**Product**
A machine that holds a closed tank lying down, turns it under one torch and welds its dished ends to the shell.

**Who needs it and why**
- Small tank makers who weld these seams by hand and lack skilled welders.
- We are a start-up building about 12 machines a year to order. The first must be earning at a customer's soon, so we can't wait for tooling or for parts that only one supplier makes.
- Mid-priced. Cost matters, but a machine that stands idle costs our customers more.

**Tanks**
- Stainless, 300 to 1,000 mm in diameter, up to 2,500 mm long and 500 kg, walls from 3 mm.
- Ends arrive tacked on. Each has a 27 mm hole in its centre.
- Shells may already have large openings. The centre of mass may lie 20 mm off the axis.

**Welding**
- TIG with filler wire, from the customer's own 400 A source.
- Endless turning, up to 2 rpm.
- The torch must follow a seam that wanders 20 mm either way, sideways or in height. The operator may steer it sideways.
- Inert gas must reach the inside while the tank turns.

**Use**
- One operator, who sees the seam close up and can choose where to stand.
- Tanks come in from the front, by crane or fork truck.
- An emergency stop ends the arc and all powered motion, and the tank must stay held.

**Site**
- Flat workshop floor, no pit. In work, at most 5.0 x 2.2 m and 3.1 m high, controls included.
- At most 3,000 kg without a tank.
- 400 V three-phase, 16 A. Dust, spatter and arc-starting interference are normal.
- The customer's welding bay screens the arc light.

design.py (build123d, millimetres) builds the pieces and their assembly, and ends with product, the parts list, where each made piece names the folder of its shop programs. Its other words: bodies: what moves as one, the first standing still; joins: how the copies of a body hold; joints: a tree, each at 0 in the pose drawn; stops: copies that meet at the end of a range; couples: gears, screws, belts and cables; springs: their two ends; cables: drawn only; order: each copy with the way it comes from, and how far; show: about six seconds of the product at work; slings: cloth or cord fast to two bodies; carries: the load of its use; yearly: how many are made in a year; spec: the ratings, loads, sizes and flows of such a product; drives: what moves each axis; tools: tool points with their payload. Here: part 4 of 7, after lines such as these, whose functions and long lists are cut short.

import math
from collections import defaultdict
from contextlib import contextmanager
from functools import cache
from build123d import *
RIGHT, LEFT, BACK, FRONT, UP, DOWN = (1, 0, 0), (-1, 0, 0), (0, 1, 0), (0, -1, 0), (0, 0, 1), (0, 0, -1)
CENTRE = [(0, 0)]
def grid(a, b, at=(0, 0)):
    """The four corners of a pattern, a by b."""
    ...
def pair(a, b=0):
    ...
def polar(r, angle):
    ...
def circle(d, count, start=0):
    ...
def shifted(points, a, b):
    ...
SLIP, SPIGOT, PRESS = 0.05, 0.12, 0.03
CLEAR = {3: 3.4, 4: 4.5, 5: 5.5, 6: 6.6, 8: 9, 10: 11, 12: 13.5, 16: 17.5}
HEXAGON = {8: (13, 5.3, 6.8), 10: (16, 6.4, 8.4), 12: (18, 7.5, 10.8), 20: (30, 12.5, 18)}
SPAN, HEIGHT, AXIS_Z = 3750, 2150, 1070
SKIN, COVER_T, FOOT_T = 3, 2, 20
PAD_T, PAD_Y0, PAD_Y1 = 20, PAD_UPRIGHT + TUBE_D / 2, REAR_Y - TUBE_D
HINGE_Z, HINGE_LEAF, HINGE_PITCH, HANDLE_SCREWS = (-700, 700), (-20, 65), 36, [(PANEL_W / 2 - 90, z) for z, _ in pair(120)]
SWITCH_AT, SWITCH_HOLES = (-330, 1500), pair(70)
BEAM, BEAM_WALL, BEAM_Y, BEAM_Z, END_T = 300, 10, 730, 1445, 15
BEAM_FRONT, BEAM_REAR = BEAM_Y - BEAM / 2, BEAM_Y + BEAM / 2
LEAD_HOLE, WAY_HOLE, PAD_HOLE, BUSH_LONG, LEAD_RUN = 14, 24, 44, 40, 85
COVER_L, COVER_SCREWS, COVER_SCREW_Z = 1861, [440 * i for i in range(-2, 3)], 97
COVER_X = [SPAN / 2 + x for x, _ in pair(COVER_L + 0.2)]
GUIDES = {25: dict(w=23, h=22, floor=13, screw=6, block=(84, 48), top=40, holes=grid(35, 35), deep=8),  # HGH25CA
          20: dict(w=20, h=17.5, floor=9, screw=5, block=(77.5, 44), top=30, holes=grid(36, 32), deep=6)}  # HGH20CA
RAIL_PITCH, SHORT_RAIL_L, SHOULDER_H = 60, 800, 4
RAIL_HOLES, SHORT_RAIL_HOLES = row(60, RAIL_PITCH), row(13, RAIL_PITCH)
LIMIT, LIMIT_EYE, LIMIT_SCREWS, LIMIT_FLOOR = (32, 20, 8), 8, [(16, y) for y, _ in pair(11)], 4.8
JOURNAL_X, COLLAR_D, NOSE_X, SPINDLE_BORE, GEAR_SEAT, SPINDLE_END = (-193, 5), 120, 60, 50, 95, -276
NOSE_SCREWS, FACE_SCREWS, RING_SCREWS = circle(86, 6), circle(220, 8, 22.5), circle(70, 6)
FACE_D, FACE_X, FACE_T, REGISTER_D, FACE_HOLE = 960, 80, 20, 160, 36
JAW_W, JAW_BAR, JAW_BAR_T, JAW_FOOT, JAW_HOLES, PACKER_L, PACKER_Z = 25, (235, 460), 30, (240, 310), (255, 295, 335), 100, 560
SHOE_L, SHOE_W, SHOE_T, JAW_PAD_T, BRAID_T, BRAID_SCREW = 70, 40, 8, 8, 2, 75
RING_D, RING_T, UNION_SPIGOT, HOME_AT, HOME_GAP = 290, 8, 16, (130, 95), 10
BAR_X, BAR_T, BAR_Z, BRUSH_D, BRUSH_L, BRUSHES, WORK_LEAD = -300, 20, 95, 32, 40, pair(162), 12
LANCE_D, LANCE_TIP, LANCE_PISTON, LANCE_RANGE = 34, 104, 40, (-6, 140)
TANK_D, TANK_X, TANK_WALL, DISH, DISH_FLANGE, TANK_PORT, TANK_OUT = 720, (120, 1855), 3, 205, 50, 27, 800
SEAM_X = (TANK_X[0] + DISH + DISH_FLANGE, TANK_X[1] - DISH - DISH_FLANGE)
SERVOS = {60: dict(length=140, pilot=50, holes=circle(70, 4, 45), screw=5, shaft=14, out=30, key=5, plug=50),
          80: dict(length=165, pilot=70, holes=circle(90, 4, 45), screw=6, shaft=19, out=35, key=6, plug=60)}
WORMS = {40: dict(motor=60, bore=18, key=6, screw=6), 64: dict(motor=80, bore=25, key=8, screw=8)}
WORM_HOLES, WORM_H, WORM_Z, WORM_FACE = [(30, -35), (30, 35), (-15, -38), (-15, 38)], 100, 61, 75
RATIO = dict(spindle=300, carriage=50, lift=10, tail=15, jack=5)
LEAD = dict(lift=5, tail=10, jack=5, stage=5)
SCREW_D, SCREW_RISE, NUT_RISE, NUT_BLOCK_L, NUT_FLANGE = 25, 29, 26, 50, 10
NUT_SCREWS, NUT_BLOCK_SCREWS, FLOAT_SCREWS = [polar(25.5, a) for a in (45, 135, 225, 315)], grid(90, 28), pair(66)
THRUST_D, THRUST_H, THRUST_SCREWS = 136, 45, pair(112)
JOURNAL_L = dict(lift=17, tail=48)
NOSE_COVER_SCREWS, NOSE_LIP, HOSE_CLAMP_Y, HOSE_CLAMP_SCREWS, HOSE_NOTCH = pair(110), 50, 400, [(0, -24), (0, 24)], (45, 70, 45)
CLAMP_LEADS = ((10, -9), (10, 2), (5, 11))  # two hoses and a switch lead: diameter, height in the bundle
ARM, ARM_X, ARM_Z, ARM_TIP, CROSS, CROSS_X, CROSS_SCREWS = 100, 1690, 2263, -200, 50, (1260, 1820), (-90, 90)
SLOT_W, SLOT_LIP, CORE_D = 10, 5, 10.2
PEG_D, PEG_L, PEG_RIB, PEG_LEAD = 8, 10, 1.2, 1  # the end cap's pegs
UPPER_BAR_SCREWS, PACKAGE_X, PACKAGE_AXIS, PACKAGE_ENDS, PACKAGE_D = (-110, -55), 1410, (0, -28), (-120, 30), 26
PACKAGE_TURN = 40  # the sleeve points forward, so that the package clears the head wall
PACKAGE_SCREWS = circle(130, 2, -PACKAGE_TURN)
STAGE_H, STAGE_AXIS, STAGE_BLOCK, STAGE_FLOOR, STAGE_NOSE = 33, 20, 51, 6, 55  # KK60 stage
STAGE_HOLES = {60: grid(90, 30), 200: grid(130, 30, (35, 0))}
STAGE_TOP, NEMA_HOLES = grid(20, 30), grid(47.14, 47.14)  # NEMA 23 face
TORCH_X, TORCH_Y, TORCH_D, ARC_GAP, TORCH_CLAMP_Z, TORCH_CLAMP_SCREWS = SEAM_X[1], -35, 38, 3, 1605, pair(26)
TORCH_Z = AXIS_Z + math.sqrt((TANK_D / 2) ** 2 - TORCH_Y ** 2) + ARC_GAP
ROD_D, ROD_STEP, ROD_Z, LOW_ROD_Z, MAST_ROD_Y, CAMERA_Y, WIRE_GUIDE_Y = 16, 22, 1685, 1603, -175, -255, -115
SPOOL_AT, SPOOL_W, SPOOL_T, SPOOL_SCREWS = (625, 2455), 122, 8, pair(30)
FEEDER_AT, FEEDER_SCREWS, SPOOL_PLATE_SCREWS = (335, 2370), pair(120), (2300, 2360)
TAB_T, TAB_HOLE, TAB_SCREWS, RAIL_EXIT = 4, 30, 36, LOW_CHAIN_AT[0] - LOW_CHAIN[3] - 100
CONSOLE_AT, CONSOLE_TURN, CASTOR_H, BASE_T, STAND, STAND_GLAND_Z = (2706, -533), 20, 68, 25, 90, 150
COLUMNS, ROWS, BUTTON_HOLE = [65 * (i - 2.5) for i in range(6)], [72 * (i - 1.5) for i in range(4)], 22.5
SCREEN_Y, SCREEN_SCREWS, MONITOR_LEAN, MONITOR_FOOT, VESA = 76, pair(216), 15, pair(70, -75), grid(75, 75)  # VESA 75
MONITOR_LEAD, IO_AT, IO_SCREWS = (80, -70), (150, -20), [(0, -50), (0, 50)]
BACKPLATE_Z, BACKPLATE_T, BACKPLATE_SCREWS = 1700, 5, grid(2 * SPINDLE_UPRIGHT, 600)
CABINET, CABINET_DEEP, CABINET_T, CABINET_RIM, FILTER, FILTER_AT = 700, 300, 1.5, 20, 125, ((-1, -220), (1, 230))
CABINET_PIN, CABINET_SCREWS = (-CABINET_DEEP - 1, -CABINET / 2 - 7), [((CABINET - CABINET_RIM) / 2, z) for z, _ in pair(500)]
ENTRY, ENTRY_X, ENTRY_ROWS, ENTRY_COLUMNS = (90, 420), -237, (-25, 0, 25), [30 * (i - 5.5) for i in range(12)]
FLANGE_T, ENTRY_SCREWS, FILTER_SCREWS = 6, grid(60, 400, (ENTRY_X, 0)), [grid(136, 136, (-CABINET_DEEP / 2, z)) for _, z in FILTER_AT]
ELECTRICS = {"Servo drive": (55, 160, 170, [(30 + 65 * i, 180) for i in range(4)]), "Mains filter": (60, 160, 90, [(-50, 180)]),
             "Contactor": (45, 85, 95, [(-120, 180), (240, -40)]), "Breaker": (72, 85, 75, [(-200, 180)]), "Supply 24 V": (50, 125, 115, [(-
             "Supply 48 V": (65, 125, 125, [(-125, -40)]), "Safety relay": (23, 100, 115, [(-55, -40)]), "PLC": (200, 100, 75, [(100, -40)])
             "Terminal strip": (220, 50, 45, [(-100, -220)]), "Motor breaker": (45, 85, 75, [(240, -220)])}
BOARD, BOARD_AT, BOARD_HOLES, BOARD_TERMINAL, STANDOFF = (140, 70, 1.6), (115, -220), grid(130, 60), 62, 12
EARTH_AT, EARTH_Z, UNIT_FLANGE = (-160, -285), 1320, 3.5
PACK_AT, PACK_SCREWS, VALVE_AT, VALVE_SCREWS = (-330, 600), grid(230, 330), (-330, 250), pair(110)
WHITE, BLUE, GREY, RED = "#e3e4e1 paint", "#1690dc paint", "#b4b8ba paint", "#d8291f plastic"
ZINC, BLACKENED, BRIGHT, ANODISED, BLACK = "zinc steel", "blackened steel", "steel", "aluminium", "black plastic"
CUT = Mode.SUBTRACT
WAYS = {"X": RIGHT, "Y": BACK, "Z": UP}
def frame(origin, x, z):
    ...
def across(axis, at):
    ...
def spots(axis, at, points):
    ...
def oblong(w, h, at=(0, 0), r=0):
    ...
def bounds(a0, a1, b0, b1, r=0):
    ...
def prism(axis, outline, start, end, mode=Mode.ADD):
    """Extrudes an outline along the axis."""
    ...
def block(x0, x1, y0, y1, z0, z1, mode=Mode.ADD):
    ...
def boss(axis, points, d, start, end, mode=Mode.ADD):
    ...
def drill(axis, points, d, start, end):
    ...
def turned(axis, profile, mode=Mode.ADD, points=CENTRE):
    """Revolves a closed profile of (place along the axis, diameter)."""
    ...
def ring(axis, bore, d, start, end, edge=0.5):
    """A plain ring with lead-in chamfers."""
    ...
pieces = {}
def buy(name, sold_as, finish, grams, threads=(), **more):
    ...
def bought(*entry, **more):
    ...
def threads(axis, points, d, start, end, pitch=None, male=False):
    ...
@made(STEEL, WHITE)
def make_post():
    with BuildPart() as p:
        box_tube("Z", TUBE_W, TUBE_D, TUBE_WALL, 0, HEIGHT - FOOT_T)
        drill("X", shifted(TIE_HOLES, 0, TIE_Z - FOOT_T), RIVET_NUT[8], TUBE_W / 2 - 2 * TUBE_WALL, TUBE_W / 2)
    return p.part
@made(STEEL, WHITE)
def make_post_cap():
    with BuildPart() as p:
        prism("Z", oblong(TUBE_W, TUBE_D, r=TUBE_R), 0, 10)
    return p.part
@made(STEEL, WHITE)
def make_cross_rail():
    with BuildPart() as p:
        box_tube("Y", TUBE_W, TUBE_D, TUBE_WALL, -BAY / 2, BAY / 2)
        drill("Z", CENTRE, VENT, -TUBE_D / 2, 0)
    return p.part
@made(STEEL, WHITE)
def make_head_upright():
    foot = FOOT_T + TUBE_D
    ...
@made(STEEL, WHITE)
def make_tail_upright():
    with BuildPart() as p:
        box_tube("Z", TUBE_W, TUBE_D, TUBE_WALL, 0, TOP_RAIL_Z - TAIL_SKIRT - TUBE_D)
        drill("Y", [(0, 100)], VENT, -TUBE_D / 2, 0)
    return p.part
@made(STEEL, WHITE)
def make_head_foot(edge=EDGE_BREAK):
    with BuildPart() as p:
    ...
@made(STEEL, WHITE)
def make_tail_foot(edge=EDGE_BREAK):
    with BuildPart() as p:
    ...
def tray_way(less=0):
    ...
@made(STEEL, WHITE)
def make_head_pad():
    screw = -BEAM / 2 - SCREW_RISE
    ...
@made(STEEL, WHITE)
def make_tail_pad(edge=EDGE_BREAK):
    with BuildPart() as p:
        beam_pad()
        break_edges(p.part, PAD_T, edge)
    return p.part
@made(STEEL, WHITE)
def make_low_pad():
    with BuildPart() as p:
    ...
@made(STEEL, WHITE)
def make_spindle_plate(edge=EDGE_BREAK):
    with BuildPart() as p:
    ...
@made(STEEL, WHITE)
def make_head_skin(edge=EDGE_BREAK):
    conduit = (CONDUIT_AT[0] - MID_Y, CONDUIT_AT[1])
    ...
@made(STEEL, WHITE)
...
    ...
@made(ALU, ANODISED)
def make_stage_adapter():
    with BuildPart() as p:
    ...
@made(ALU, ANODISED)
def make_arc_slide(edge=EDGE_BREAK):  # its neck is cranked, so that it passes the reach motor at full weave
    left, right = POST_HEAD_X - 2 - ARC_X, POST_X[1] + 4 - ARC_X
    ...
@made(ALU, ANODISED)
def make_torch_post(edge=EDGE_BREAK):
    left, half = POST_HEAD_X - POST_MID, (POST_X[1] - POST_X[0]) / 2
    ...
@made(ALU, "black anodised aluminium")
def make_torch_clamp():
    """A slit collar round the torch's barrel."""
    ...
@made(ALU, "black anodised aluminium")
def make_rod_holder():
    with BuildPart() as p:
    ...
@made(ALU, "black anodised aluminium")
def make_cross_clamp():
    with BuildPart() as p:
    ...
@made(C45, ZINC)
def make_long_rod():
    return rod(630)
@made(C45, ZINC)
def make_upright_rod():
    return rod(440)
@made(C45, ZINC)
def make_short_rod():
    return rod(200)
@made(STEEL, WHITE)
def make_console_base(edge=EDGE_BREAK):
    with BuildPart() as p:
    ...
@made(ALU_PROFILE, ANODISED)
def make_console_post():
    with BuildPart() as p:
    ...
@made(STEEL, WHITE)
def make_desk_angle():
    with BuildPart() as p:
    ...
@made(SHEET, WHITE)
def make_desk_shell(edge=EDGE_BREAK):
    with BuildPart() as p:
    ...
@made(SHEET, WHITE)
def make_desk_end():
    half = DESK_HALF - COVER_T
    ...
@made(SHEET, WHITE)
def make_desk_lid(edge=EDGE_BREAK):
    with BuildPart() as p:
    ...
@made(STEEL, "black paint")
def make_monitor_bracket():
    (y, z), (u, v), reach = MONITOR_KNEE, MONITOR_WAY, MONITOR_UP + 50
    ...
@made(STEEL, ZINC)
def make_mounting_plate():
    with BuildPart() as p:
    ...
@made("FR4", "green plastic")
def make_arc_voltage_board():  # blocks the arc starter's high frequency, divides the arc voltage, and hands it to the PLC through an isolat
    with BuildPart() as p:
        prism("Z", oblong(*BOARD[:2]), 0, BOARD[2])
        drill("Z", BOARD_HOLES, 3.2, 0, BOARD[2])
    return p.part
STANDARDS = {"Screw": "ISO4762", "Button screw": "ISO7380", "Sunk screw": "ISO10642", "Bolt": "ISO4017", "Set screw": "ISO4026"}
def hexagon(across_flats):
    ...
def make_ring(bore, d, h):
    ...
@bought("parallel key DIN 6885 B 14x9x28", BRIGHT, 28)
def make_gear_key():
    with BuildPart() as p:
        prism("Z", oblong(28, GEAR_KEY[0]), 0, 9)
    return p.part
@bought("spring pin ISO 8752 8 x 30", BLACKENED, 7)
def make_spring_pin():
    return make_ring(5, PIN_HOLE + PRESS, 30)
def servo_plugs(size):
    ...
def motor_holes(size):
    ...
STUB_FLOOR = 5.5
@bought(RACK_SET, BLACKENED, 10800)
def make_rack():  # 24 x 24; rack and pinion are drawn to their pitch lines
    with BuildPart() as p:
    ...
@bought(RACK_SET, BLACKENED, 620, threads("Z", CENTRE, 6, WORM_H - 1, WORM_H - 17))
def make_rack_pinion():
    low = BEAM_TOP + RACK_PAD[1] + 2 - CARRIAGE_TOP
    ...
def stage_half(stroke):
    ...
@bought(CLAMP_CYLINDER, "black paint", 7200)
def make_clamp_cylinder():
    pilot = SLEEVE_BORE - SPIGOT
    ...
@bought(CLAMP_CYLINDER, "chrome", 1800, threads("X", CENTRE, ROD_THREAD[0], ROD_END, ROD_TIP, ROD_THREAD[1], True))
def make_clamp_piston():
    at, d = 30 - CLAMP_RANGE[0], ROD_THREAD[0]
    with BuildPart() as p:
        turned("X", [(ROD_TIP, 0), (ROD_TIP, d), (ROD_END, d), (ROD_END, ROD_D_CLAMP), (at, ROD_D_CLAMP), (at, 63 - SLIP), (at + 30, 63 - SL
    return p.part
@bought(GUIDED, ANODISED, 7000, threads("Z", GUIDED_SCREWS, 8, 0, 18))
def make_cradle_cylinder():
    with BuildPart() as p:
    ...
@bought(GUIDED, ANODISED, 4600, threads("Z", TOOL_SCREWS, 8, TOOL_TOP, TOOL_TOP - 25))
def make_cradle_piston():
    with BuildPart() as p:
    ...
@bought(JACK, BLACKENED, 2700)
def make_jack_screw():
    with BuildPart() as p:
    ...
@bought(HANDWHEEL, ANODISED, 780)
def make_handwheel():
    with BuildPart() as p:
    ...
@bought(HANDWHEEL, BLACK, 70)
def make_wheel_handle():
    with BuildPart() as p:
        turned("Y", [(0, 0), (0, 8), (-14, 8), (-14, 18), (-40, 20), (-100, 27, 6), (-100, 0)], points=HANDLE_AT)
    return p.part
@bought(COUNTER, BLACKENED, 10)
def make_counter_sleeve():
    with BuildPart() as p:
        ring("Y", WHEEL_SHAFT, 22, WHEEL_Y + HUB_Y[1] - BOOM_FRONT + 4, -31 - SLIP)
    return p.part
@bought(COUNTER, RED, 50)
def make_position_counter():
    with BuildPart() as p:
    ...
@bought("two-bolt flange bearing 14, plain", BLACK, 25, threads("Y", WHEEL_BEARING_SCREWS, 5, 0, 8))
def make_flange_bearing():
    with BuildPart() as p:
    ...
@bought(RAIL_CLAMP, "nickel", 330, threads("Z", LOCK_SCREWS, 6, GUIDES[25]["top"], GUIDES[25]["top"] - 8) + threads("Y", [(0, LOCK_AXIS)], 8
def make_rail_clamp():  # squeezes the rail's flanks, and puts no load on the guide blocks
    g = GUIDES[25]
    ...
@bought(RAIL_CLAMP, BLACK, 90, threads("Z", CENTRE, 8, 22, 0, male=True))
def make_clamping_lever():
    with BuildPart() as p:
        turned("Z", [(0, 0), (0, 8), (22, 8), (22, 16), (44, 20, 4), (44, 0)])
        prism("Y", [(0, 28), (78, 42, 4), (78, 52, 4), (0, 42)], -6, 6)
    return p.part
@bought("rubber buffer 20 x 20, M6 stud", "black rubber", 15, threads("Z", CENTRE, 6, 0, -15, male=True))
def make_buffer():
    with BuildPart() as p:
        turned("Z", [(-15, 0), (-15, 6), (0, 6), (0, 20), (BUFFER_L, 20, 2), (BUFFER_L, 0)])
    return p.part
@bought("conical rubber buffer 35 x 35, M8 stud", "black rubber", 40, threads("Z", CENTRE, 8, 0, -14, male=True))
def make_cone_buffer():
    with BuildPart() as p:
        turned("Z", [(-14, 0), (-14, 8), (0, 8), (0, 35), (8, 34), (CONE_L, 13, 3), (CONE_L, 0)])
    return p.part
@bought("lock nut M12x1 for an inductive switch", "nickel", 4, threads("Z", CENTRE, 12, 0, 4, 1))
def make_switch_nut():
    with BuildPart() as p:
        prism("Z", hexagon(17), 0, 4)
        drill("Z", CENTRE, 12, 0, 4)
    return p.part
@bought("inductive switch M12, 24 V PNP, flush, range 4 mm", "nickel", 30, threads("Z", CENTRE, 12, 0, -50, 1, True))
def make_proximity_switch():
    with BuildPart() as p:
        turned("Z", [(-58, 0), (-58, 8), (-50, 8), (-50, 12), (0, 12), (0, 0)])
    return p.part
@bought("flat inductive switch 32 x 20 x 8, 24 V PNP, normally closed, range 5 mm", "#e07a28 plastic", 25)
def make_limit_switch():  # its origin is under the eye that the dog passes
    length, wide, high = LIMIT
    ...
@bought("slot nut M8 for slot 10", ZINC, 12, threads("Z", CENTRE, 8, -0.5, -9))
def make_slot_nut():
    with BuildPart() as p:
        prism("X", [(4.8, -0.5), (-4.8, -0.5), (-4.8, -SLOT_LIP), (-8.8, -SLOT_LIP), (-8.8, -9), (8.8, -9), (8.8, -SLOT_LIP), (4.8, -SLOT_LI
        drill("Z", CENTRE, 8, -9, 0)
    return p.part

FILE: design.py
@bought("profile end cap 100 x 100 with ribbed pegs", "#cfd0cf plastic", 40)
def make_arm_cap():
    """Two pegs on a diagonal. One has four ribs and locates; the other has two, across the diagonal, and so takes up the scatter of the cores' distance."""
    pegs, crest = ARM_CORES[::3], CORE_D + PRESS
    with BuildPart() as p:
        turned("Y", [(0, 0), (0, crest), (PEG_L - PEG_LEAD, crest), (PEG_L, crest - 2 * PEG_LEAD), (PEG_L, 0)], points=pegs)
        with BuildSketch(Plane.XZ):
            for at, angles in zip(pegs, ((45, 135), (135,))):
                with Locations(at):
                    Circle(PEG_D / 2)
                    for angle in angles:
                        Rectangle(2 * crest, PEG_RIB, rotation=angle)
        extrude(amount=-PEG_L, mode=Mode.INTERSECT)
        prism("Y", oblong(ARM, ARM, r=3), -4, 0)
    return p.part


@bought("corner bracket 45 x 45, die-cast", ANODISED, 60)
def make_corner_bracket():
    with BuildPart() as p:
        prism("Z", [(0, 0), (0, -45), (5, -45), (45, -5), (45, 0)], -21, 21)
        block(5, 45, -45, -5, -17, 17, CUT)
        drill("X", [(-CORNER_HOLE, 0)], CLEAR[8], 0, 5)
        drill("Y", [(CORNER_HOLE, 0)], CLEAR[8], -5, 0)
    return p.part


@bought("carbon brush 32 x 40, copper-graphite, 250 A, with pigtail", "copper", 180)
def make_brush():
    with BuildPart() as p:
        boss("X", CENTRE, BRUSH_D, -BRUSH_L, 0)
    return p.part


UNION = "rotary union G1/2 for purge gas, flanged rotor"


@bought(UNION, BRIGHT, 420)
def make_union_rotor():
    with BuildPart() as p:
        turned("X", [(UNION_SPIGOT, 12), (UNION_SPIGOT, SPINDLE_BORE - SLIP), (0, SPINDLE_BORE - SLIP), (0, 84), (-6, 84), (-6, 22), (-25, 22), (-25, 32), (-40, 32), (-40, 22), (-55, 22), (-55, 12)])
        drill("X", RING_SCREWS, CLEAR[8], -6, 0)
    return p.part


@bought(UNION, "brass", 650)
def make_union_body():
    with BuildPart() as p:
        prism("X", oblong(46, 46, r=4), -75, -16)
        drill("X", CENTRE, 22 + SLIP, -55 - SLIP, -16)
        drill("X", CENTRE, 32 + SLIP, -40 - SLIP, SLIP - 25)
        drill("X", CENTRE, 12, -75, -16)
    return p.part


@bought("push-on purge bellows 34 x 60", "#b5482f rubber", 18, material="silicone rubber")
def make_purge_bellows():  # seals the lance round the port in the tank's head
    lip, collar = TANK_X[0] + dish(27)[0], FACE_X + 10 - LANCE_RANGE[0]
    folds = [(LANCE_TIP + 5, 60), (LANCE_TIP + 9, 52), (LANCE_TIP + 13, 60)]
    with BuildPart() as p:
        turned("X", [(collar, LANCE_D - 0.6), (collar, 46), (LANCE_TIP, 46), *folds, (lip, 60), (lip, 54), *[(x, d - 6) for x, d in folds[::-1]], (LANCE_TIP + 2, 28), (LANCE_TIP, 28), (LANCE_TIP, LANCE_D - 0.6)])
    return p.part


@bought("tinned copper braid 25 x 2, 35 mm2, with a pressed eye", "#c9a27e copper", 40, material="copper")
def make_jaw_braid():  # lies over the pad, and takes the weld current from the tank to the jaw
    outer, t, half = JAW_FOOT[1], BRAID_T, SHOE_L / 2
    corner, end = jaw_top(outer), (outer - on_slope(0, SHOE_SEAT)[1]) / polar(1, JAW_SLOPE)[0]
    inside = [(BRAID_SCREW - 12, outer), corner, on_slope(end, -t), on_slope(-half, -t), on_slope(-half, SHOE_SEAT + t)]
    outside = [(BRAID_SCREW - 12, outer + t), (corner[0] + t * math.tan(math.radians(JAW_SLOPE / 2)), outer + t, t), (*on_slope(end + t, 0), t), (*on_slope(-half - t, 0), t), on_slope(-half - t, SHOE_SEAT + t)]
    with BuildPart() as p:
        prism("Z", inside + outside[::-1], -JAW_W / 2, JAW_W / 2)
        drill("Y", [(BRAID_SCREW, 0)], CLEAR[6], outer, outer + t)
    return p.part


@bought("hose clamp block for three lines, with cover plate", BLACK, 45, material="PP")
def make_hose_clamp():
    with BuildPart() as p:
        block(0, 30, -15, 15, -32, 32)
        drill("X", HOSE_CLAMP_SCREWS, CLEAR[6], 0, 30)
        for d, z in CLAMP_LEADS:
            drill("Y", [(15, z)], d, -15, 15)
    return p.part


@bought("strain relief for a torch package, with ribbed sleeve and slanted foot", BLACK, 190, material="PA6-GF30")
def make_package_holder():
    axis, (start, end) = [PACKAGE_AXIS], PACKAGE_ENDS
    with BuildPart() as p:
        with BuildSketch():
            Rectangle(160, 28, rotation=-PACKAGE_TURN)
        extrude(amount=-6)
        block(-end, end, -12, 12, -12, 0)
        boss("X", axis, 45, start, end)
        for x in (start, start + 50, start + 100, end - 12):
            boss("X", axis, 52, x, x + 12)
        drill("X", axis, PACKAGE_D + 0.5, start, end)
        drill("Z", PACKAGE_SCREWS, CLEAR[8], -6, 0)
    return p.part


@cache
def make_chain(size, inside):
    """A U of links round the origin, its bend toward +x, its fixed run on the -y side. inside: the fixed end's bracket is on the inner side too."""
    r, h, w, fixed, moving = size
    band = lambda a, b: [(-fixed, -a), (a, -a, a), (a, a, a), (-moving, a), (-moving, b), (b, b, b), (b, -b, b), (-fixed, -b)]
    pitch = round(1.1 * h)
    count = round(math.pi * r / pitch)
    joints = [Pos(-x, -r) * Rot(0, 0, -90) for x in range(pitch, fixed - 10, pitch)] + [Pos(-x, r) * Rot(0, 0, 90) for x in range(pitch, moving - 10, pitch)]
    joints += [Pos(*polar(r, a)) * Rot(0, 0, a) for a in [180 * i / count - 90 for i in range(count + 1)]]
    with BuildPart() as p:
        prism("Z", band(r, r - h), -w / 2, w / 2)
        prism("Z", band(r - TAB_T, r - h + TAB_T), 6 - w / 2, w / 2 - 6, CUT)
        with Locations(*joints):
            with Locations((0, 0, 0), (-h, 0, 0)):
                Box(4, 4, w, mode=CUT)
            with Locations((-h / 2, 0, w / 2), (-h / 2, 0, -w / 2)):
                Box(h, 4, 4, mode=CUT)
        for run, y in ((fixed, h - r - TAB_T if inside else -r), (moving, r - h)):
            block(-run - TAB_HOLE - 12, -run, y, y + TAB_T, -27, 27)
            drill("Y", [(-run - TAB_HOLE, z) for z, _ in pair(TAB_SCREWS)], CLEAR[8], y, y + TAB_T)
    return p.part


@bought("water-cooled machine TIG torch 450 A", BLACK, 900)
def make_torch():
    with BuildPart() as p:
        turned("Z", [(58, 0), (58, 34), (62, TORCH_D), (187, TORCH_D), (187, 42), (232, 42, 8), (232, 18), (250, 16, 4), (250, 0)])
        turned("X", [(0, 0), (0, 30), (-120, 30), (-200, 26), (-200, 0)], points=[(0, 214)])
    return p.part


@bought("water-cooled machine TIG torch 450 A", "#f2b5cc ceramic", 40)
def make_gas_cup():
    with BuildPart() as p:
        turned("Z", [(58, 26), (58, 34), (22, 34), (18, 24), (7, 22), (7, 17), (22, 20), (26, 26)])
    return p.part


@bought("water-cooled machine TIG torch 450 A", "copper", 60)
def make_electrode():
    with BuildPart() as p:
        turned("Z", [(0, 0), (0, 0.6), (6, 3.2), (30, 3.2), (34, 16), (58, 16), (58, 0)])
    return p.part


@bought("seam camera with line laser, 24 V 6 W, HD-SDI output, on a 16 mm stem", ANODISED, 650)
def make_seam_camera():
    with BuildPart() as p:
        prism("Z", oblong(56, 60, r=4), -178, -58)
        boss("Z", CENTRE, ROD_D, -58, 16)
        boss("Y", [(0, -125)], 34, 30, 62)
        boss("Z", [(18, -16)], 12, -58, -42)
        block(-28, 28, -30, -27, -150, -146, CUT)
        drill("X", [(5, -115)], 10, 25, 28)
    return p.part


@bought("cold wire guide with three-way adjuster, on a 16 mm stem", "black anodised aluminium", 380)
def make_wire_guide():
    tip = (TORCH_Y - WIRE_GUIDE_Y - 9, TORCH_Z + 2 - LOW_ROD_Z)
    with BuildPart() as p:
        prism("X", [(-22, -30, 4), (-22, -100, 4), (8, -150, 3), (36, -150, 3), (48, -100, 4), (48, -30, 4)], -14, 14)
        boss("Z", CENTRE, ROD_D, -30, 16)
        boss("X", [(-4, -48), (28, -56), (14, -92)], 16, 14, 28)
        boss("Y", [(0, -76)], 22, -40, -22)
        with Locations(Plane((0, *tip), z_dir=(0, *polar(1, 150)))):
            Cone(1.5, 5, 52, align=(Align.CENTER, Align.CENTER, Align.MIN))
    return p.part


SPOOL = "wire spool case with braked hub and 15 kg reel 300 x 52"


@bought(SPOOL, "#2c3034 plastic", 2400)
def make_spool_case():
    with BuildPart() as p:
        turned("X", [(0, 0), (0, 330), (-6, 356, 4), (-22, 356), (-22, 372), (-34, 372), (-34, 360), (-SPOOL_W, 350, 12), (-SPOOL_W, 0)])
        turned("X", [(-8, 52), (-8, 320), (5 - SPOOL_W, 320), (5 - SPOOL_W, 52)], CUT)
        block(-60, -10, -20, 20, 176, 192)
        block(-100, -40, -190, -100, -110, -60, CUT)
        drill("X", SPOOL_SCREWS, CLEAR[8], -SPOOL_W, 0)
    return p.part


@bought(SPOOL, "stainless steel", 15700)
def make_wire_reel():
    with BuildPart() as p:
        turned("X", [(-14, 52), (-14, 300), (-19, 300), (-19, 280), (-110, 280), (-110, 300), (-115, 300), (-115, 52)])
    return p.part


@bought("four-roll cold wire feeder 24 V 60 W, 0.8 to 1.6 mm, insulated mount", "#c9c8c4 paint", 3800, threads("X", FEEDER_SCREWS, 8, 0, -14))
def make_wire_feeder():
    with BuildPart() as p:
        prism("X", oblong(170, 130, r=10), -80, 0)
        boss("X", grid(60, 42), 38, -92, -80)
        boss("Y", [(-60, 0)], 16, -100, 100)
        drill("X", FEEDER_SCREWS, 8, -14, 0)
    return p.part


BOX_X, BOX_SCREWS, BOX_GLANDS = 1765, pair(60), [(19 * i, y) for i in range(-2, 3) for y in (16, 40, 64)]


@bought("junction box with three closed-loop stepper drivers 48 V 4 A, a DC driver for the feeder, remote I/O, a video feed-through and fifteen M12 glands", "#8d979c paint", 1700)
def make_driver_box():
    with BuildPart() as p:
        prism("Y", bounds(-50, 50, -55, 105, 6), 0, 80)
        boss("Z", BOX_GLANDS, 15, -80, -55)
        drill("Y", BOX_SCREWS, CLEAR[8], 0, 80)
    return p.part


@cache
def make_gland(d):
    with BuildPart() as p:
        boss("Z", CENTRE, d, -12, 0)
        prism("Z", hexagon(41), 0, 7)
        turned("Z", [(7, 0), (7, 40), (30, 40, 4), (30, 0)])
        drill("Z", CENTRE, d - 5, -12, 30)
    return p.part


@bought("lock nut M32x1.5 for cable gland", BLACK, 6, threads("Z", CENTRE, 32, 0, 7, 1.5))
def make_gland_nut():
    with BuildPart() as p:
        prism("Z", hexagon(41), 0, 7)
        drill("Z", CENTRE, 32, 0, 7)
    return p.part


@bought("earth stud M5 with serrated lock washer, ring lug and nut", "brass", 9, threads("Z", CENTRE, 5, 0, -5, male=True))
def make_earth_stud():
    with BuildPart() as p:
        turned("Z", [(-5, 0), (-5, 5), (0, 5), (0, 12), (3, 12), (3, 5), (16, 5), (16, 0)])
        prism("Z", hexagon(8), 3, 8)
    return p.part


def panel_connector():
    turned("Z", [(-12, 0), (-12, 32), (0, 32), (0, 44), (6, 44), (6, 38), (30, 38), (30, 30), (8, 30), (8, 0)])


@bought("mains inlet plug 400 V 16 A, five poles, M32 panel shank", BLACK, 90, threads("Z", CENTRE, 32, 0, -12, 1.5, True))
def make_mains_inlet():
    with BuildPart() as p:
        panel_connector()
        boss("Z", circle(18, 5), 3, 8, 24)
    return p.part


@bought("control socket for the welding source, twelve poles, M32 panel shank", BLACK, 70, threads("Z", CENTRE, 32, 0, -12, 1.5, True))
def make_source_socket():
    with BuildPart() as p:
        panel_connector()
        boss("Z", CENTRE, 26, 7, 26)
        drill("Z", circle(19, 9) + circle(8, 3), 2.5, 16, 26)
    return p.part


@bought("bulkhead quick coupling for purge gas, M32 panel shank", "brass", 140, threads("Z", CENTRE, 32, 0, -12, 1.5, True))
def make_gas_inlet():
    with BuildPart() as p:
        panel_connector()
        boss("Z", CENTRE, 14, 7, 28)
        drill("Z", CENTRE, 8, -12, 28)
    return p.part


@bought("welding cable panel socket 500 A, M32 panel shank", "brass", 180, threads("Z", CENTRE, 32, 0, -12, 1.5, True))
def make_work_socket():
    with BuildPart() as p:
        panel_connector()
        ring("Z", 13, 24, 7, 28)
    return p.part


@cache
def make_grommet(d, length=10):
    with BuildPart() as p:
        turned("Z", [(-length, d - 3), (-length, d), (1 - length, d + 0.6), (0, d + 0.6), (0, d + 6), (2, d + 6), (2, d - 3)])
    return p.part


@bought("self-adhesive edge strip 20 x 2", "black rubber", 12, material="rubber EPDM")
def make_edge_strip():
    with BuildPart() as p:
        prism("X", tray_way(), 0, PAD_T)
        prism("X", tray_way(2), 0, PAD_T, CUT)
        split(bisect_by=across("Y", PAD_Y1 - BEAM_Y), keep=Keep.TOP)
    return p.part


HINGE, HINGE_PIN = "cranked strap hinge 115 x 56, 600 N", [(-5, -6)]


def hinge_holes(leaf):
    return [(HINGE_LEAF[leaf], z) for z, _ in pair(HINGE_PITCH)]


@bought(HINGE, ZINC, 75)
def make_hinge_leaf():
    with BuildPart() as p:
        block(COVER_T - 4, COVER_T, -34, -8, -28, 28)
        boss("Z", HINGE_PIN, 12, -28, 28)
        drill("Z", HINGE_PIN, 12.6, -14.2, 14.2)
        boss("Z", HINGE_PIN, 6, -28, 28)
        drill("X", hinge_holes(0), CLEAR[5], COVER_T - 4, COVER_T)
    return p.part


@bought(HINGE, ZINC, 160)
def make_hinge_strap():
    with BuildPart() as p:
        block(-4, 0, 1, 80, -28, 28)
        block(-4, 0, -6, 1, -14, 14)
        boss("Z", HINGE_PIN, 12, -14, 14)
        drill("Z", HINGE_PIN, 6 + SLIP, -14, 14)
        drill("X", hinge_holes(1), CLEAR[5], -4, 0)
    return p.part


@bought("bow handle 120, M6", BLACK, 60, threads("X", HANDLE_SCREWS, 6, 0, -14), material="PA6-GF30")
def make_door_handle():
    (y, low), (_, high) = HANDLE_SCREWS
    with BuildPart() as p:
        prism("Y", [(0, low - 7), (-42, low - 7, 22), (-42, high + 7, 22), (0, high + 7), (0, high - 7), (-30, high - 7, 10), (-30, low + 7, 10), (0, low + 7)], y - 10, y + 10)
        drill("X", HANDLE_SCREWS, 6, -14, 0)
    return p.part


entries = {}  # the places in the entry plate that a lead goes through, and its diameter


def filter_seat(which, size, start, end, mode=Mode.ADD):
    """A square in a side wall; start and end count outward from its face."""
    side, z = FILTER_AT[which]
    prism("Y", oblong(size, size, (-CABINET_DEEP / 2, z), 3), side * (CABINET / 2 + start), side * (CABINET / 2 + end), mode)


CLINCH_NUTS = [("Z", ENTRY_SCREWS, -1)] + [("Y", holes, side) for holes, (side, _) in zip(FILTER_SCREWS, FILTER_AT)]  # axis, places, the wall's side


@bought("sheet steel enclosure 700 x 700 x 300, IP54", "#d0d2cc paint", 16000, threads("X", CABINET_SCREWS, 6, -CABINET_DEEP, 8 - CABINET_DEEP)
        + [nut for axis, holes, side in CLINCH_NUTS for nut in threads(axis, holes, 4, side * CABINET / 2, side * (CABINET / 2 - 6))])
def make_enclosure():  # keeps brush dust, oil and water off the switchgear
    inside, mouth, (x, y) = CABINET - 2 * CABINET_T, CABINET - 2 * CABINET_RIM, CABINET_PIN
    with BuildPart() as p:
        prism("X", oblong(CABINET, CABINET), -CABINET_DEEP, 0)
        prism("X", oblong(inside, inside), CABINET_T - CABINET_DEEP, -CABINET_T, CUT)
        prism("X", oblong(mouth, mouth), -CABINET_DEEP, -CABINET_T, CUT)
        prism("Z", oblong(ENTRY[0] - 14, ENTRY[1] - 44, (ENTRY_X, 0)), -CABINET / 2, -inside / 2, CUT)
        for which in (0, 1):
            filter_seat(which, FILTER, -CABINET_T, 0, CUT)
        for _, z in CABINET_SCREWS:
            block(x + 1, x + 16, y, -CABINET / 2, z - 25, z - 1)
            boss("Z", [CABINET_PIN], 12, z - 25, z)
            boss("Z", [CABINET_PIN], 6, z, z + 24)
        boss("X", CABINET_SCREWS, 12, -CABINET_DEEP, 8 - CABINET_DEEP)
        drill("X", CABINET_SCREWS, 6, -CABINET_DEEP, 8 - CABINET_DEEP)
        drill("X", BACKPLATE_SCREWS, CLEAR[5], -CABINET_T, 0)
        for axis, holes, side in CLINCH_NUTS:
            boss(axis, holes, 8, side * CABINET / 2, side * (CABINET / 2 - 6))
            drill(axis, holes, 4, side * CABINET / 2, side * (CABINET / 2 - 6))
    return p.part


@bought("enclosure door 700 x 700 with gasket, on lift-off hinges", "#d0d2cc paint", 7700)
def make_enclosure_door():
    with BuildPart() as p:
        prism("X", oblong(CABINET, CABINET), -CABINET_DEEP - COVER_T, -CABINET_DEEP)
        for _, z in CABINET_SCREWS:
            block(-CABINET_DEEP - COVER_T, -CABINET_DEEP, CABINET_PIN[1], -CABINET / 2, z, z + 25)
            boss("Z", [CABINET_PIN], 12, z, z + 25)
            drill("Z", [CABINET_PIN], 6.2, z, z + 25)
        drill("X", CABINET_SCREWS, CLEAR[6], -CABINET_DEEP - COVER_T, -CABINET_DEEP)
    return p.part


def louvred_filter(which, deep):
    side, z = FILTER_AT[which]
    with BuildPart() as p:
        filter_seat(which, FILTER, -deep, 0)
        filter_seat(which, FILTER + 23, 0, FLANGE_T)
        for i in range(-4, 5):
            prism("Y", oblong(FILTER - 10, 7, (-CABINET_DEEP / 2, z + 13 * i)), side * CABINET / 2, side * (CABINET / 2 + FLANGE_T), CUT)
        drill("Y", FILTER_SCREWS[which], CLEAR[4], side * CABINET / 2, side * (CABINET / 2 + FLANGE_T))
    return p.part


@bought("filter fan 24 V 5 W, 60 m3/h, IP54", "#d0d2cc plastic", 700)
def make_filter_fan():
    return louvred_filter(0, 50)


@bought("outlet filter with louvres, IP54", "#d0d2cc plastic", 200)
def make_outlet_filter():
    return louvred_filter(1, 25)


@bought("cable entry plate with 36 gripping membranes, IP54", "#55595e plastic", 350)
def make_entry_plate():  # each membrane grips and seals one lead
    with BuildPart() as p:
        prism("Z", oblong(*ENTRY, (ENTRY_X, 0), 6), -CABINET / 2 - FLANGE_T, -CABINET / 2)
        drill("Z", ENTRY_SCREWS, CLEAR[4], -CABINET / 2 - FLANGE_T, -CABINET / 2)
        for (x, y), d in entries.items():
            drill("Z", [(ENTRY_X + x, y)], d, -CABINET / 2 - FLANGE_T, -CABINET / 2)
    return p.part


@bought("main switch 400 V 32 A, four poles, lockable", RED, 260)
def make_main_switch():
    with BuildPart() as p:
        prism("Y", oblong(90, 70, r=6), 0, 5)
        prism("Y", oblong(48, 48, r=4), -70, 0)
        boss("Y", CENTRE, 52, 5, 18)
        block(-7, 7, 18, 36, -25, 25)
        drill("Y", SWITCH_HOLES, CLEAR[5], 0, 5)
    return p.part


@cache
def make_unit(name):
    """A switchgear unit with a fixing lug above and below, and its terminals in front."""
    w, h, deep, _ = ELECTRICS[name]
    with BuildPart() as p:
        block(12 - deep, 0, -w / 2, w / 2, -h / 2, h / 2)
        block(-deep, 0, -w / 2, w / 2, 14 - h / 2, h / 2 - 14)
        block(-UNIT_FLANGE, 0, -10, 10, -h / 2 - 12, h / 2 + 12)
        drill("X", [(0, s * (h / 2 + 6)) for s in (-1, 1)], CLEAR[4], -UNIT_FLANGE, 0)
    return p.part


@bought("hydraulic power pack 400 V 0.55 kW, 30 bar, 4 l/min, 10 l tank, relief valve, reducing valves for clamp and cradle, two spring-centred 24 V directional valves", GREY, 28000)
def make_hydraulic_pack():
    with BuildPart() as p:
        prism("Z", oblong(256, 356, r=8), 0, 4)
        prism("Z", oblong(200, 300, r=15), 4, 220)
        boss("Z", [(0, 60)], 140, 220, 450)
        block(-40, 40, -120, -40, 220, 330)
        drill("Z", PACK_SCREWS, CLEAR[6], 0, 4)
    return p.part


@bought("purge gas valve block 24 V with regulator and flow switch", ANODISED, 1500)
def make_valve_block():
    with BuildPart() as p:
        prism("Z", oblong(130, 90, r=4), 0, 4)
        block(-42, 42, -45, 45, 4, 60)
        boss("Z", [(x, 0) for x in (-28, 0, 28)], 24, 60, 110)
        drill("Z", VALVE_SCREWS, CLEAR[6], 0, 4)
    return p.part


CASTOR = "swivel castor 50, 70 kg, with brake and M10 stem"


@bought(CASTOR, ZINC, 90, threads("Z", CENTRE, 10, 0, BASE_T, male=True))
def make_castor_fork():
    with BuildPart() as p:
        prism("X", [(-20, -10), (18, -10), (-10, 17 - CASTOR_H, 6), (-28, 17 - CASTOR_H, 6)], -13, 13)
        block(-10.5, 10.5, -50, 30, -CASTOR_H, -14, CUT)
        boss("Z", CENTRE, 42, -10, 0)
        boss("Z", CENTRE, 10, 0, BASE_T)
        boss("X", [(-18, 25 - CASTOR_H)], 6, -14, 14)
    return p.part


@bought(CASTOR, "black rubber", 50)
def make_castor_wheel():
    with BuildPart() as p:
        turned("X", [(-10, 6), (-10, 50, 4), (10, 50, 4), (10, 6)], points=[(-18, 25 - CASTOR_H)])
    return p.part


@cache
def make_control(name):
    """The head of a 22 mm operator."""
    with BuildPart() as p:
        boss("Z", CENTRE, 22, -14, 0)
        if name == "Stop button":
            turned("Z", [(0, 0), (0, 30), (12, 30), (12, 24), (20, 24), (20, 40), (36, 40, 9), (36, 0)])
        elif name == "Jog pad":
            prism("Z", [(*at, 10) for at in circle(68, 4)], 0, 10)
            boss("Z", circle(32, 4), 18, 10, 13)
        else:
            turned("Z", [(0, 0), (0, 29), (9, 29), (9, 24), (11, 23), (11, 0)])
        if name == "Selector":
            block(-3, 3, -12, 12, 11, 26)
        if name == "Potentiometer":
            boss("Z", CENTRE, 20, 11, 28)
        if name == "Joystick":
            turned("Z", [(11, 0), (11, 20), (26, 8), (52, 8), (58, 24, 6), (76, 24, 10), (76, 0)])
    return p.part


@bought("legend plate 30 x 45 for 22 mm operators", BLACK, 2)
def make_legend_plate():
    with BuildPart() as p:
        prism("Z", bounds(-15, 15, -17, 30, 2), 0, 1.5)
        drill("Z", CENTRE, BUTTON_HOLE, 0, 1.5)
        block(-13, 13, 16, 28, 1, 1.5, CUT)
    return p.part


@bought("emergency stop collar 60", "#f2d21a plastic", 4)
def make_stop_collar():
    return make_ring(BUTTON_HOLE, 56, 1.5)


@cache
def make_contact_block():
    with BuildPart() as p:
        prism("Z", oblong(30, 40, r=3), -45, -8)
        boss("Z", CENTRE, 29, -8, 0)
        drill("Z", CENTRE, 22, -14, 0)
    return p.part


@bought("remote I/O module 24 V, Ethernet, 32 digital inputs and one analogue", "#55595e plastic", 220, threads("Z", IO_SCREWS, 4, 0, 8))
def make_console_inputs():
    with BuildPart() as p:
        prism("Z", oblong(60, 120, r=3), 0, 35)
        drill("Z", IO_SCREWS, 4, 0, 8)
    return p.part


TOUCHSCREEN, MONITOR = "touchscreen panel 9 inch, 24 V 12 W, Ethernet", "weld monitor 10 inch, 24 V 10 W, HD-SDI input, VESA 75"


@bought(TOUCHSCREEN, "#e8e8ea plastic", 800, threads("Z", SCREEN_SCREWS, 4, 0, 7))
def make_touchscreen():
    with BuildPart() as p:
        prism("Z", oblong(232, 146, r=5), 0, 8)
        prism("Z", oblong(196, 126, r=3), -40, 0)
        block(-80, 80, -50, 50, 6, 8, CUT)
        drill("Z", SCREEN_SCREWS, 4, 0, 7)
    return p.part


@bought(TOUCHSCREEN, "#c5dcf0 plastic", 80)
def make_touchscreen_glass():
    with BuildPart() as p:
        block(-80, 80, -50, 50, 6, 7.5)
    return p.part


@bought(MONITOR, "#3a3c3f plastic", 650, threads("Z", VESA, 4, 0, 8))
def make_monitor():
    with BuildPart() as p:
        prism("Z", oblong(236, 166, r=4), 0, 24)
        block(-104, 104, -70, 70, 21, 24, CUT)
        prism("Z", bounds(-70, 70, -83, -64, 3), 24, 27)
        drill("Z", VESA, 4, 0, 8)
    return p.part


@bought(MONITOR, "#aab4ba plastic", 150)
def make_monitor_glass():
    with BuildPart() as p:
        block(-104, 104, -70, 70, 21, 23)
    return p.part


@bought("stainless tank 720 x 1735 x 3, the workpiece", "stainless steel", 98000, prop=True)
def make_tank():
    x0, x1, r = TANK_X[0] + DISH, TANK_X[1] - DISH, TANK_D / 2
    with BuildPart() as p:
        with BuildSketch():
            for wall, mode in ((0, Mode.ADD), (TANK_WALL, CUT)):
                with BuildLine():
                    EllipticalCenterArc((x0, 0), DISH - wall, r - wall, start_angle=90, arc_size=90)
                    EllipticalCenterArc((x1, 0), DISH - wall, r - wall, start_angle=0, arc_size=90)
                    Line((x0, r - wall), (x1, r - wall))
                    Line((TANK_X[0] + wall, 0), (TANK_X[1] - wall, 0))
                make_face(mode=mode)
        revolve(axis=Axis.X)
        for x in SEAM_X:
            turned("X", [(x - 9, TANK_D - 2), (x - 9, TANK_D), (x - 8, TANK_D + 2.4), (x + 8, TANK_D + 2.4), (x + 9, TANK_D), (x + 9, TANK_D - 2)])
        drill("X", CENTRE, TANK_PORT, *TANK_X)  # the heads' centre holes: purge gas enters by one, the cup's pin stands in the other
        with BuildSketch(Plane((1425, 0, 0), x_dir=RIGHT, z_dir=(0, *polar(1, 115)))):
            Ellipse(120, 165)
        extrude(amount=TANK_D, mode=CUT)
    return p.part


# ---------------------------------------------------------------- assembly
places, bodies, joins, order = defaultdict(list), defaultdict(list), [], []
joints, couples, stops, drives, slings = [], [], [], [], []
steps = [order]
HERE = Location()


def point(at, p=(0, 0, 0)):
    return [round(v, 3) for v in (at * Pos(*p)).position]


def heading(at, way):
    return [round(v, 5) for v in (at * Pos(*way)).position - at.position]


def copy(body, name, at):
    places[name].append(at)
    bodies[body].append(f"{name}-{len(places[name])}")
    return bodies[body][-1]


def step(names, come=UP, travel=300, path=None):
    steps[-1].append({"put": names, "path": path} if path else {"put": names, "from": list(come), "travel": travel})
    return names


def fit(body, name, at, come=UP, travel=300, **held):
    """Puts one copy in its place; weld=, press= and clamp= name what it is joined to."""
    (new,) = step([copy(body, name, at)], come, travel)
    joins.extend([new, other, kind] for kind, others in held.items() for other in ([others] if isinstance(others, str) else others))
    return new


def fit_unit(parts, come=UP, travel=300, path=None):
    """Puts the parts of one bought unit, each (body, name, place)."""
    return step([copy(*part) for part in parts], come, travel, path)


@contextmanager
def aside(name, come=UP, travel=300, path=None):
    """What is fitted inside this block is built aside and then put in as one."""
    steps.append([])
    yield
    steps[-2].append({"group": name, "steps": steps.pop()})
    step(["@" + name], come, travel, path)

def screws(body, d, length, axis, face, points, way, at=HERE, kind="Screw", clear=0):
    """Screws whose heads bear on the face and stand toward way (1 or -1) along the axis; clear: how deep they lie. One by one where they are deep."""
    name, head = f"{kind} M{d}x{length}", [way * v for v in WAYS[axis]]
    pieces.setdefault(name, {"bought": f"{STANDARDS[kind]} M{d}x{length}"})
    names = [copy(body, name, at * Plane(p, z_dir=head).location) for p in spots(axis, face, points)]
    for together in [[one] for one in names] if clear else [names]:
        step(together, heading(at, head), length + 2 + clear)
    return names


def buttons(*where, **more):
    return screws(*where, kind="Button screw", **more)


def sunk(*where, **more):
    return screws(*where, kind="Sunk screw", **more)


def rivet_nuts(body, d, axis, face, points, way, wall, at=HERE):
    """Set flush in a thin wall whose face looks toward way (1 or -1) along the axis."""
    buy(f"Rivet nut M{d}", f"flush rivet nut M{d}, knurled steel", ZINC, round(d ** 3 / 90, 1), threads("Z", CENTRE, d, -d / 2, -2 * d))
    head = [way * v for v in WAYS[axis]]
    names = step([copy(body, f"Rivet nut M{d}", at * Plane(p, z_dir=head).location) for p in spots(axis, face, points)], heading(at, head), 2 * d + 2)
    joins.extend([name, wall, "crimp"] for name in names)


def slot_nuts(body, points, along, face, travel):
    """Slid in from the profile's end, the farthest first."""
    for p in sorted(points, key=lambda q: Vector(q).dot(Vector(along))):
        fit(body, "Slot nut", frame(p, along, face), along, travel)


def joint(name, kind, on, at, axis, span=None, **more):
    joints.append({"name": name, "type": kind, "on": on, "moves": name, "at": list(at), "axis": list(axis), **({"range": list(span)} if span else {}), **more})


def unit_couple(follows, drive, ratio, between):
    couples.append({"follows": follows, "drive": drive, "ratio": ratio, "between": list(between), "unit": True})


def ends(name, span, *pairs):
    stops.extend({"joint": name, "at": at, "between": list(two)} for at, two in zip(span, pairs))


for size, g in GUIDES.items():
    sold_as = f"linear guide HGH{size}CA"
    buy(f"Rail {size}", sold_as, BRIGHT, {25: 11400, 20: 1770}[size])
    buy(f"Guide block {size}", sold_as, BRIGHT, {25: 510, 20: 300}[size], threads("Z", g["holes"], g["screw"], g["top"], g["top"] - g["deep"]))
for name, sold_as, grams in (("Main bearing", "tapered roller bearing 30220, 100 x 180 x 37", 3700), ("Centre bearing", "tapered roller bearing 32007, 35 x 62 x 18", 220)):
    buy(f"{name} cone", sold_as, BRIGHT, round(0.65 * grams))
    buy(f"{name} cup", sold_as, BRIGHT, round(0.35 * grams))
for name, sold_as, grams in (("Thrust bearing", "angular contact ball bearing 7204, 20 x 47 x 14", 55), ("Floating bearing", "needle roller bearing NA4903, 17 x 30 x 13, sliding axially", 19)):
    buy(f"{name} inner", sold_as, BRIGHT, grams)
    buy(f"{name} outer", sold_as, BRIGHT, grams)
buy("Spindle seal", "radial shaft seal 120 x 150 x 12", "black rubber", 95, material="rubber NBR")
for name in ("Tension bearing seat", "Tension bearing race"):
    buy(name, "thrust ball bearing 51103, 17 x 30 x 9", BRIGHT, 13)
buy("Centre seal", "radial shaft seal 35 x 47 x 7", "black rubber", 8, material="rubber NBR")
buy("Quill wiper", "rod wiper 90 x 100 x 8", "black rubber", 15, material="rubber NBR")
buy("Spindle lock nut", "lock nut KM18, M90x2, self-locking", BLACKENED, 550, threads("Z", CENTRE, 90, 0, 16, 2))
buy("Screw lock nut", "lock nut KM4, M20x1, self-locking", BLACKENED, 20, threads("Z", CENTRE, 20, 0, 6, 1))
buy("Tension nut", "lock nut KM3, M17x1, self-locking", BLACKENED, 13, threads("Z", CENTRE, 17, 0, 5, 1))
buy("Large washer M8", "hardened washer DIN 6340 M8, 8.4 x 23 x 4", BLACKENED, 11)
buy("Sunk screw M16x45", "countersunk socket screw ISO 10642 M16 x 45, 10.9", ZINC, 75, threads("Z", CENTRE, 16, -10, -45, male=True))
for name in ("Bundle tie", "Lead tie"):
    buy(name, "cable tie 4.8 x " + ("200" if name == "Bundle tie" else "120"), BLACK, 1, material="PA6", flexible=True)
for name, grams in (("Key 8x7x60", 25), ("Key 6x6x50", 14), ("Key 5x5x16", 3)):
    buy(name, "parallel key DIN 6885 A " + name[4:], BRIGHT, grams)
for d, outside, grams in ((5, 22, 8), (6, 28, 14), (8, 36, 23)):
    buy(f"End washer M{d}", f"shaft end washer M{d} x {outside} x 3", BLACKENED, grams)
for d in (LEAD_HOLE, WAY_HOLE):
    buy(f"Grommet {d}", f"push-in cable grommet for a {d} mm hole", "black rubber", 2, material="rubber EPDM")
for d in (WAY_HOLE, PAD_HOLE):
    buy(f"Cable bush {d}", f"push-in cable bush for a {d} mm hole, {BUSH_LONG} long", "black rubber", 10, material="rubber EPDM")
for d in (20, 32):
    buy(f"Gland M{d}", f"conduit gland M{d}x1.5", BLACK, 35, threads("Z", CENTRE, d, 0, -12, 1.5, True))
pieces.update({f"Nut M{d}": {"bought": f"ISO4032 M{d}"} for d in HEXAGON})
pieces.update({"Washer M12": {"bought": "ISO7089 M12"}, "Standoff": {"bought": f"STANDOFF M3x{STANDOFF}"}})
for name, sold_as, grams in (
        ("Servo drive", "servo drive 230 V 750 W, 4 A rated, 12 A peak, with safe torque off and brake output", 1400), ("Mains filter", "mains filter 400 V 16 A", 800),
        ("Contactor", "contactor 400 V 18 A, coil 24 V", 400), ("Breaker", "circuit breaker 400 V 16 A, four poles", 480), ("Supply 24 V", "power supply 230 V to 24 V 10 A", 900),
        ("Supply 48 V", "power supply 230 V to 48 V 10 A", 1300), ("Safety relay", "two-channel safety relay 24 V", 200),
        ("PLC", "PLC 24 V with motion control, Ethernet, I/O and isolated analogue input", 750),
        ("Terminal strip", "terminal strip 400 V 32 A with earth bar and four fuse terminals 5 x 20, two of 4 A and two of 1 A", 450),
        ("Motor breaker", "motor protection circuit breaker 400 V, 1 to 1.6 A", 260)):
    buy(name, sold_as, "#55595e plastic", grams)
for name, colour in (("Stop button", RED), ("Blue button", "#2a8fd8 plastic"), ("Black button", BLACK), ("Red button", RED), ("Green button", "#3fa63a plastic"),
                     ("White button", "white plastic"), ("Selector", BLACK), ("Jog pad", BLACK), ("Potentiometer", BLACK), ("Joystick", BLACK)):
    buy(name, f"operator head 22 mm, {name.lower()}", colour, 25, threads("Z", CENTRE, 22, -2, -14, 1, True))
for name, sold_as in (("Contact block", "contact block 24 V 4 A"), ("Stop contacts", "two forced-opening break contacts 24 V 4 A"), ("Four-way contacts", "four contacts 24 V 4 A"),
                      ("Potentiometer track", "potentiometer 10 k with terminals")):
    buy(name, sold_as + " with M22 fixing nut", BLACK, 25, threads("Z", CENTRE, 22, 0, -12, 1))
CONTACTS = {"Stop button": "Stop contacts", "Jog pad": "Four-way contacts", "Joystick": "Four-way contacts", "Potentiometer": "Potentiometer track"}


def fit_guide(size, at, host, blocks, come, every=1):
    """A rail with its blocks, each (body, place along the rail), and its screws; a block is slid aside for the screws under it."""
    g = GUIDES[size]
    rail, *names = fit_unit([(host, f"Rail {size}", at)] + [(body, f"Guide block {size}", at * Pos(x, 0, 0)) for body, x in blocks], come, 60)
    for hole in (RAIL_HOLES if size == 25 else SHORT_RAIL_HOLES)[::every]:
        screws(host, g["screw"], {25: 25, 20: 16}[size], "Z", g["floor"], [hole], 1, at, clear=g["h"] - g["floor"])
        for name, (_, x) in zip(names, blocks):
            if abs(x - hole[0]) < g["block"][0] / 2 + g["screw"]:
                steps[-1][-1]["aside"] = {name: heading(at, (math.copysign(RAIL_PITCH, x - hole[0]), 0, 0))}
    return rail


def fit_gearbox(axis, size, host, output, at):
    """A worm gearbox; its worm is the body '<axis> rotor'."""
    name, sold_as = axis.capitalize(), f"{'helical ' * (size > 40)}worm gearbox size {size}, {RATIO[axis]}:1"
    k, w = size / 40, WORMS[size]
    buy(f"{name} gearbox", sold_as, ANODISED, round(1500 * k ** 3, -2), threads("Y", motor_holes(size), SERVOS[w["motor"]]["screw"], WORM_FACE * k, WORM_FACE * k - 12))
    buy(f"{name} gearbox cap", sold_as, BLACK, 10)
    buy(f"{name} worm", sold_as, BRIGHT, round(300 * k ** 3, -1))
    buy(f"{name} worm wheel", sold_as, "bronze", round(600 * k ** 3, -1))
    case, cap, worm, wheel = fit_unit([(host, f"{name} gearbox", at), (host, f"{name} gearbox cap", at), (f"{axis} rotor", f"{name} worm", at), (output, f"{name} worm wheel", at)], heading(at, UP), 110 * k)
    joins.append([cap, case, "press"])
    joint(f"{axis} rotor", "hinge", host, point(at, (-size, 0, WORM_Z * k)), heading(at, BACK))
    unit_couple(f"{axis} rotor", output, RATIO[axis], (worm, wheel))


def fit_stub_key(body, seat):
    fit(body, "Key 6x6x50", seat * frame((0, STUB_FLOOR, 55), UP, BACK), heading(seat, BACK), 15)


def fit_servo(axis, size, host, at, brake, turn=0, **rating):
    """The motor on a worm gearbox, and the drive that it gives. Returns where its power and encoder plugs stand."""
    name, k, s = axis.capitalize(), size / 40, SERVOS[WORMS[size]["motor"]]
    sold_as = f"AC servo motor 230 V {'750 W, 2.39' if size > 40 else '400 W, 1.27'} N m, 3000 rpm, absolute encoder" + ", 24 V brake" * brake
    buy(f"{name} motor", sold_as, "#c8cacc paint", 2900 if size > 40 else 1400)
    buy(f"{name} motor rotor", sold_as, BRIGHT, 900 if size > 40 else 450)
    face = at * frame((-size, WORM_FACE * k, WORM_Z * k), LEFT, BACK)
    by = fit_unit([(host, f"{name} motor", face * Rot(0, 0, turn)), (f"{axis} rotor", f"{name} motor rotor", face)], heading(face, UP), 60)
    screws(host, s["screw"], 16, "Z", 8, s["holes"], 1, face, clear=s["length"])
    drives.append({"joint": axis, "by": by, "brake": brake, **rating})
    return [face * Rot(0, 0, turn) * frame((x, s["plug"], z), RIGHT, BACK) for x, z in servo_plugs(WORMS[size]["motor"])]


def fit_grommet(body, d, at, tube):
    fit(body, f"Grommet {d}", at, heading(at, UP), 15, press=tube)


def fit_limit(body, at):
    fit(body, "Limit switch", at, heading(at, UP), 80)
    screws(body, 3, 10, "Z", LIMIT_FLOOR, LIMIT_SCREWS, 1, at, clear=60)


def fit_stop(host, block_at, tube):
    """The buffer of a stop block, the limit switch before it, and the grommet for its lead."""
    fit_grommet(host, LEAD_HOLE, block_at * Pos(LEAD_RUN, 0, 0), tube)
    fit_limit(host, block_at * LIMIT_AT)
    return fit(host, "Buffer", block_at * frame((0, 0, SCREW_RISE), BACK, RIGHT), heading(block_at, RIGHT), 20)


def fit_ball_screw(axis, host, at, nut_at, path):
    """The screw with its nut in the nut block; at is the thrust housing's seat."""
    name, sold_as = axis.capitalize(), f"ball screw {SCREW_D} x {LEAD[axis]} with flanged nut, ends machined"
    end = SCREW_LENGTH[axis] + JOURNAL_L[axis]
    tension = threads("Z", CENTRE, 17, 11 - end, -end, 1, True) * (axis == "tail")
    buy(f"{name} ball screw", sold_as, BRIGHT, round(3.6 * end + 300, -2), threads("Z", CENTRE, 20, 33, THRUST_H - 3, 1, True) + tension)
    buy(f"{name} ball nut", sold_as, BRIGHT, 450)
    with aside(f"{axis} screw", path=path):
        screw, nut = fit_unit([(f"{axis} screw", f"{name} ball screw", at), (axis, f"{name} ball nut", nut_at)])
        nut_block = fit(axis, "Nut block", nut_at, heading(at, DOWN), end)
        screws(axis, 6, 20, "Z", NUT_BLOCK_L / 2 + NUT_FLANGE, NUT_SCREWS, 1, nut_at)
    joint(f"{axis} screw", "hinge", host, point(at), heading(at, UP))
    unit_couple(f"{axis} screw", axis, 360 / LEAD[axis], (screw, nut))
    return screw, nut_block


def fit_far_end(axis, host, screw, name, at, bearing_z, off):
    """The block at the free end of a ball screw, with the needle bearing that guides it and takes no thrust."""
    with aside(f"{axis} far end", path=[heading(at, (0, 0, -off)), heading(at, (0, -150, 0))]):
        seat = fit(host, name, at)
        inner, outer = fit_unit([(body, f"Floating bearing {ring}", at * Pos(0, 0, bearing_z)) for body, ring in ((f"{axis} screw", "inner"), (host, "outer"))], heading(at, UP), 30)
    joins.extend([[outer, seat, "press"], [inner, screw, "press"]])


def fit_thrust_end(axis, host, at, turn, **rating):
    """Housing, bearing pair, gearbox and motor on the driven end of a ball screw."""
    out, screw = heading(at, UP), f"{axis} screw"
    fit(host, "Thrust housing", at, out, 160)
    screws(host, 10, 45, "Z", THRUST_H - 12, THRUST_SCREWS, 1, at)
    for z in (5, 19):
        fit_unit([(screw, "Thrust bearing inner", at * Pos(0, 0, z)), (host, "Thrust bearing outer", at * Pos(0, 0, z))], out, 160)
    fit(screw, "Screw lock nut", at * Pos(0, 0, 33), out, 130)
    fit(host, "Thrust ring", at * Pos(0, 0, 33), out, 130)
    seat = at * Pos(0, 0, THRUST_H)
    fit_stub_key(screw, seat)
    fit_gearbox(axis, 40, host, screw, seat)
    screws(host, 6, 110, "Z", WORM_H, WORM_HOLES, 1, seat)
    return fit_servo(axis, 40, host, seat, True, turn, **rating)


def fit_stage(axis, host, stroke, at, span, way, offset=0, **more):
    """A ball screw stage and its stepper motor."""
    name, sold_as, half = axis.capitalize(), f"ball screw stage KK60, 12 x {LEAD['stage']}, stroke {stroke}, with coupling", stage_half(stroke)
    motor = "closed-loop stepper motor NEMA 23, 48 V 4 A, 1.2 N m, battery-free multi-turn absolute encoder" + ", 24 V brake" * (axis == "arc")
    buy(f"{name} stage", sold_as, BRIGHT, 700 + 4 * stroke, threads("X", shifted(NEMA_HOLES, 0, STAGE_AXIS), 4, half + STAGE_NOSE, half + STAGE_NOSE - 10))
    buy(f"{name} stage screw", sold_as, BRIGHT, 130 + stroke)
    buy(f"{name} stage carriage", sold_as, BRIGHT, 300, threads("Z", STAGE_TOP, 5, STAGE_H, STAGE_H - 10))
    buy(f"{name} motor", motor, "black paint", 930)
    buy(f"{name} motor rotor", motor, BRIGHT, 170)
    face = at * Pos(half + STAGE_NOSE, 0, STAGE_AXIS)
    with aside(f"{axis} stage", heading(at, UP), 60):
        base, screw, carriage = fit_unit([(host, f"{name} stage", at), (f"{axis} screw", f"{name} stage screw", at), (axis, f"{name} stage carriage", at * Pos(offset, 0, 0))])
        by = fit_unit([(host, f"{name} motor", face), (f"{axis} screw", f"{name} motor rotor", face)], heading(at, RIGHT), 40)
        screws(host, 4, 12, "X", 5, NEMA_HOLES, 1, face)
    screws(host, 5, 14, "Z", STAGE_FLOOR, STAGE_HOLES[stroke], 1, at)
    joint(axis, "slide", host, point(at, (offset, 0, STAGE_AXIS)), way, span, **more)
    joint(f"{axis} screw", "hinge", host, point(face), heading(at, RIGHT))
    unit_couple(f"{axis} screw", axis, 360 / LEAD["stage"], (screw, carriage))
    ends(axis, span, (carriage, base), (carriage, base))
    drives.append({"joint": axis, "by": by, "rated": 300, "peak": 900, "speed": 20, "brake": axis == "arc"})


def fit_chain(name, size, fixed, moving, at, come, travel=120):
    buy(name, f"energy chain {size[1]} x {size[2]}, R{size[0] - size[1] // 2}, with end brackets", "#202326 plastic", round((size[3] + size[4] + math.pi * size[0]) * size[2] / 50, -1), material="PA6-GF30")
    slings.append([fit(fixed, name, at, come, travel), fixed, moving])


def fit_covers(name, z):
    """Each is brought to the beam's middle, and slid outward."""
    for x in COVER_X:
        step([copy("frame", name, Pos(x, BEAM_FRONT, BEAM_Z))], path=[[0, -50, 0], [math.copysign(300, SPAN / 2 - x), 0, 0]])
        buttons("frame", 6, 12, "Y", BEAM_FRONT - SKIN, [(x + s, BEAM_Z + z) for s in COVER_SCREWS], -1, clear=45)
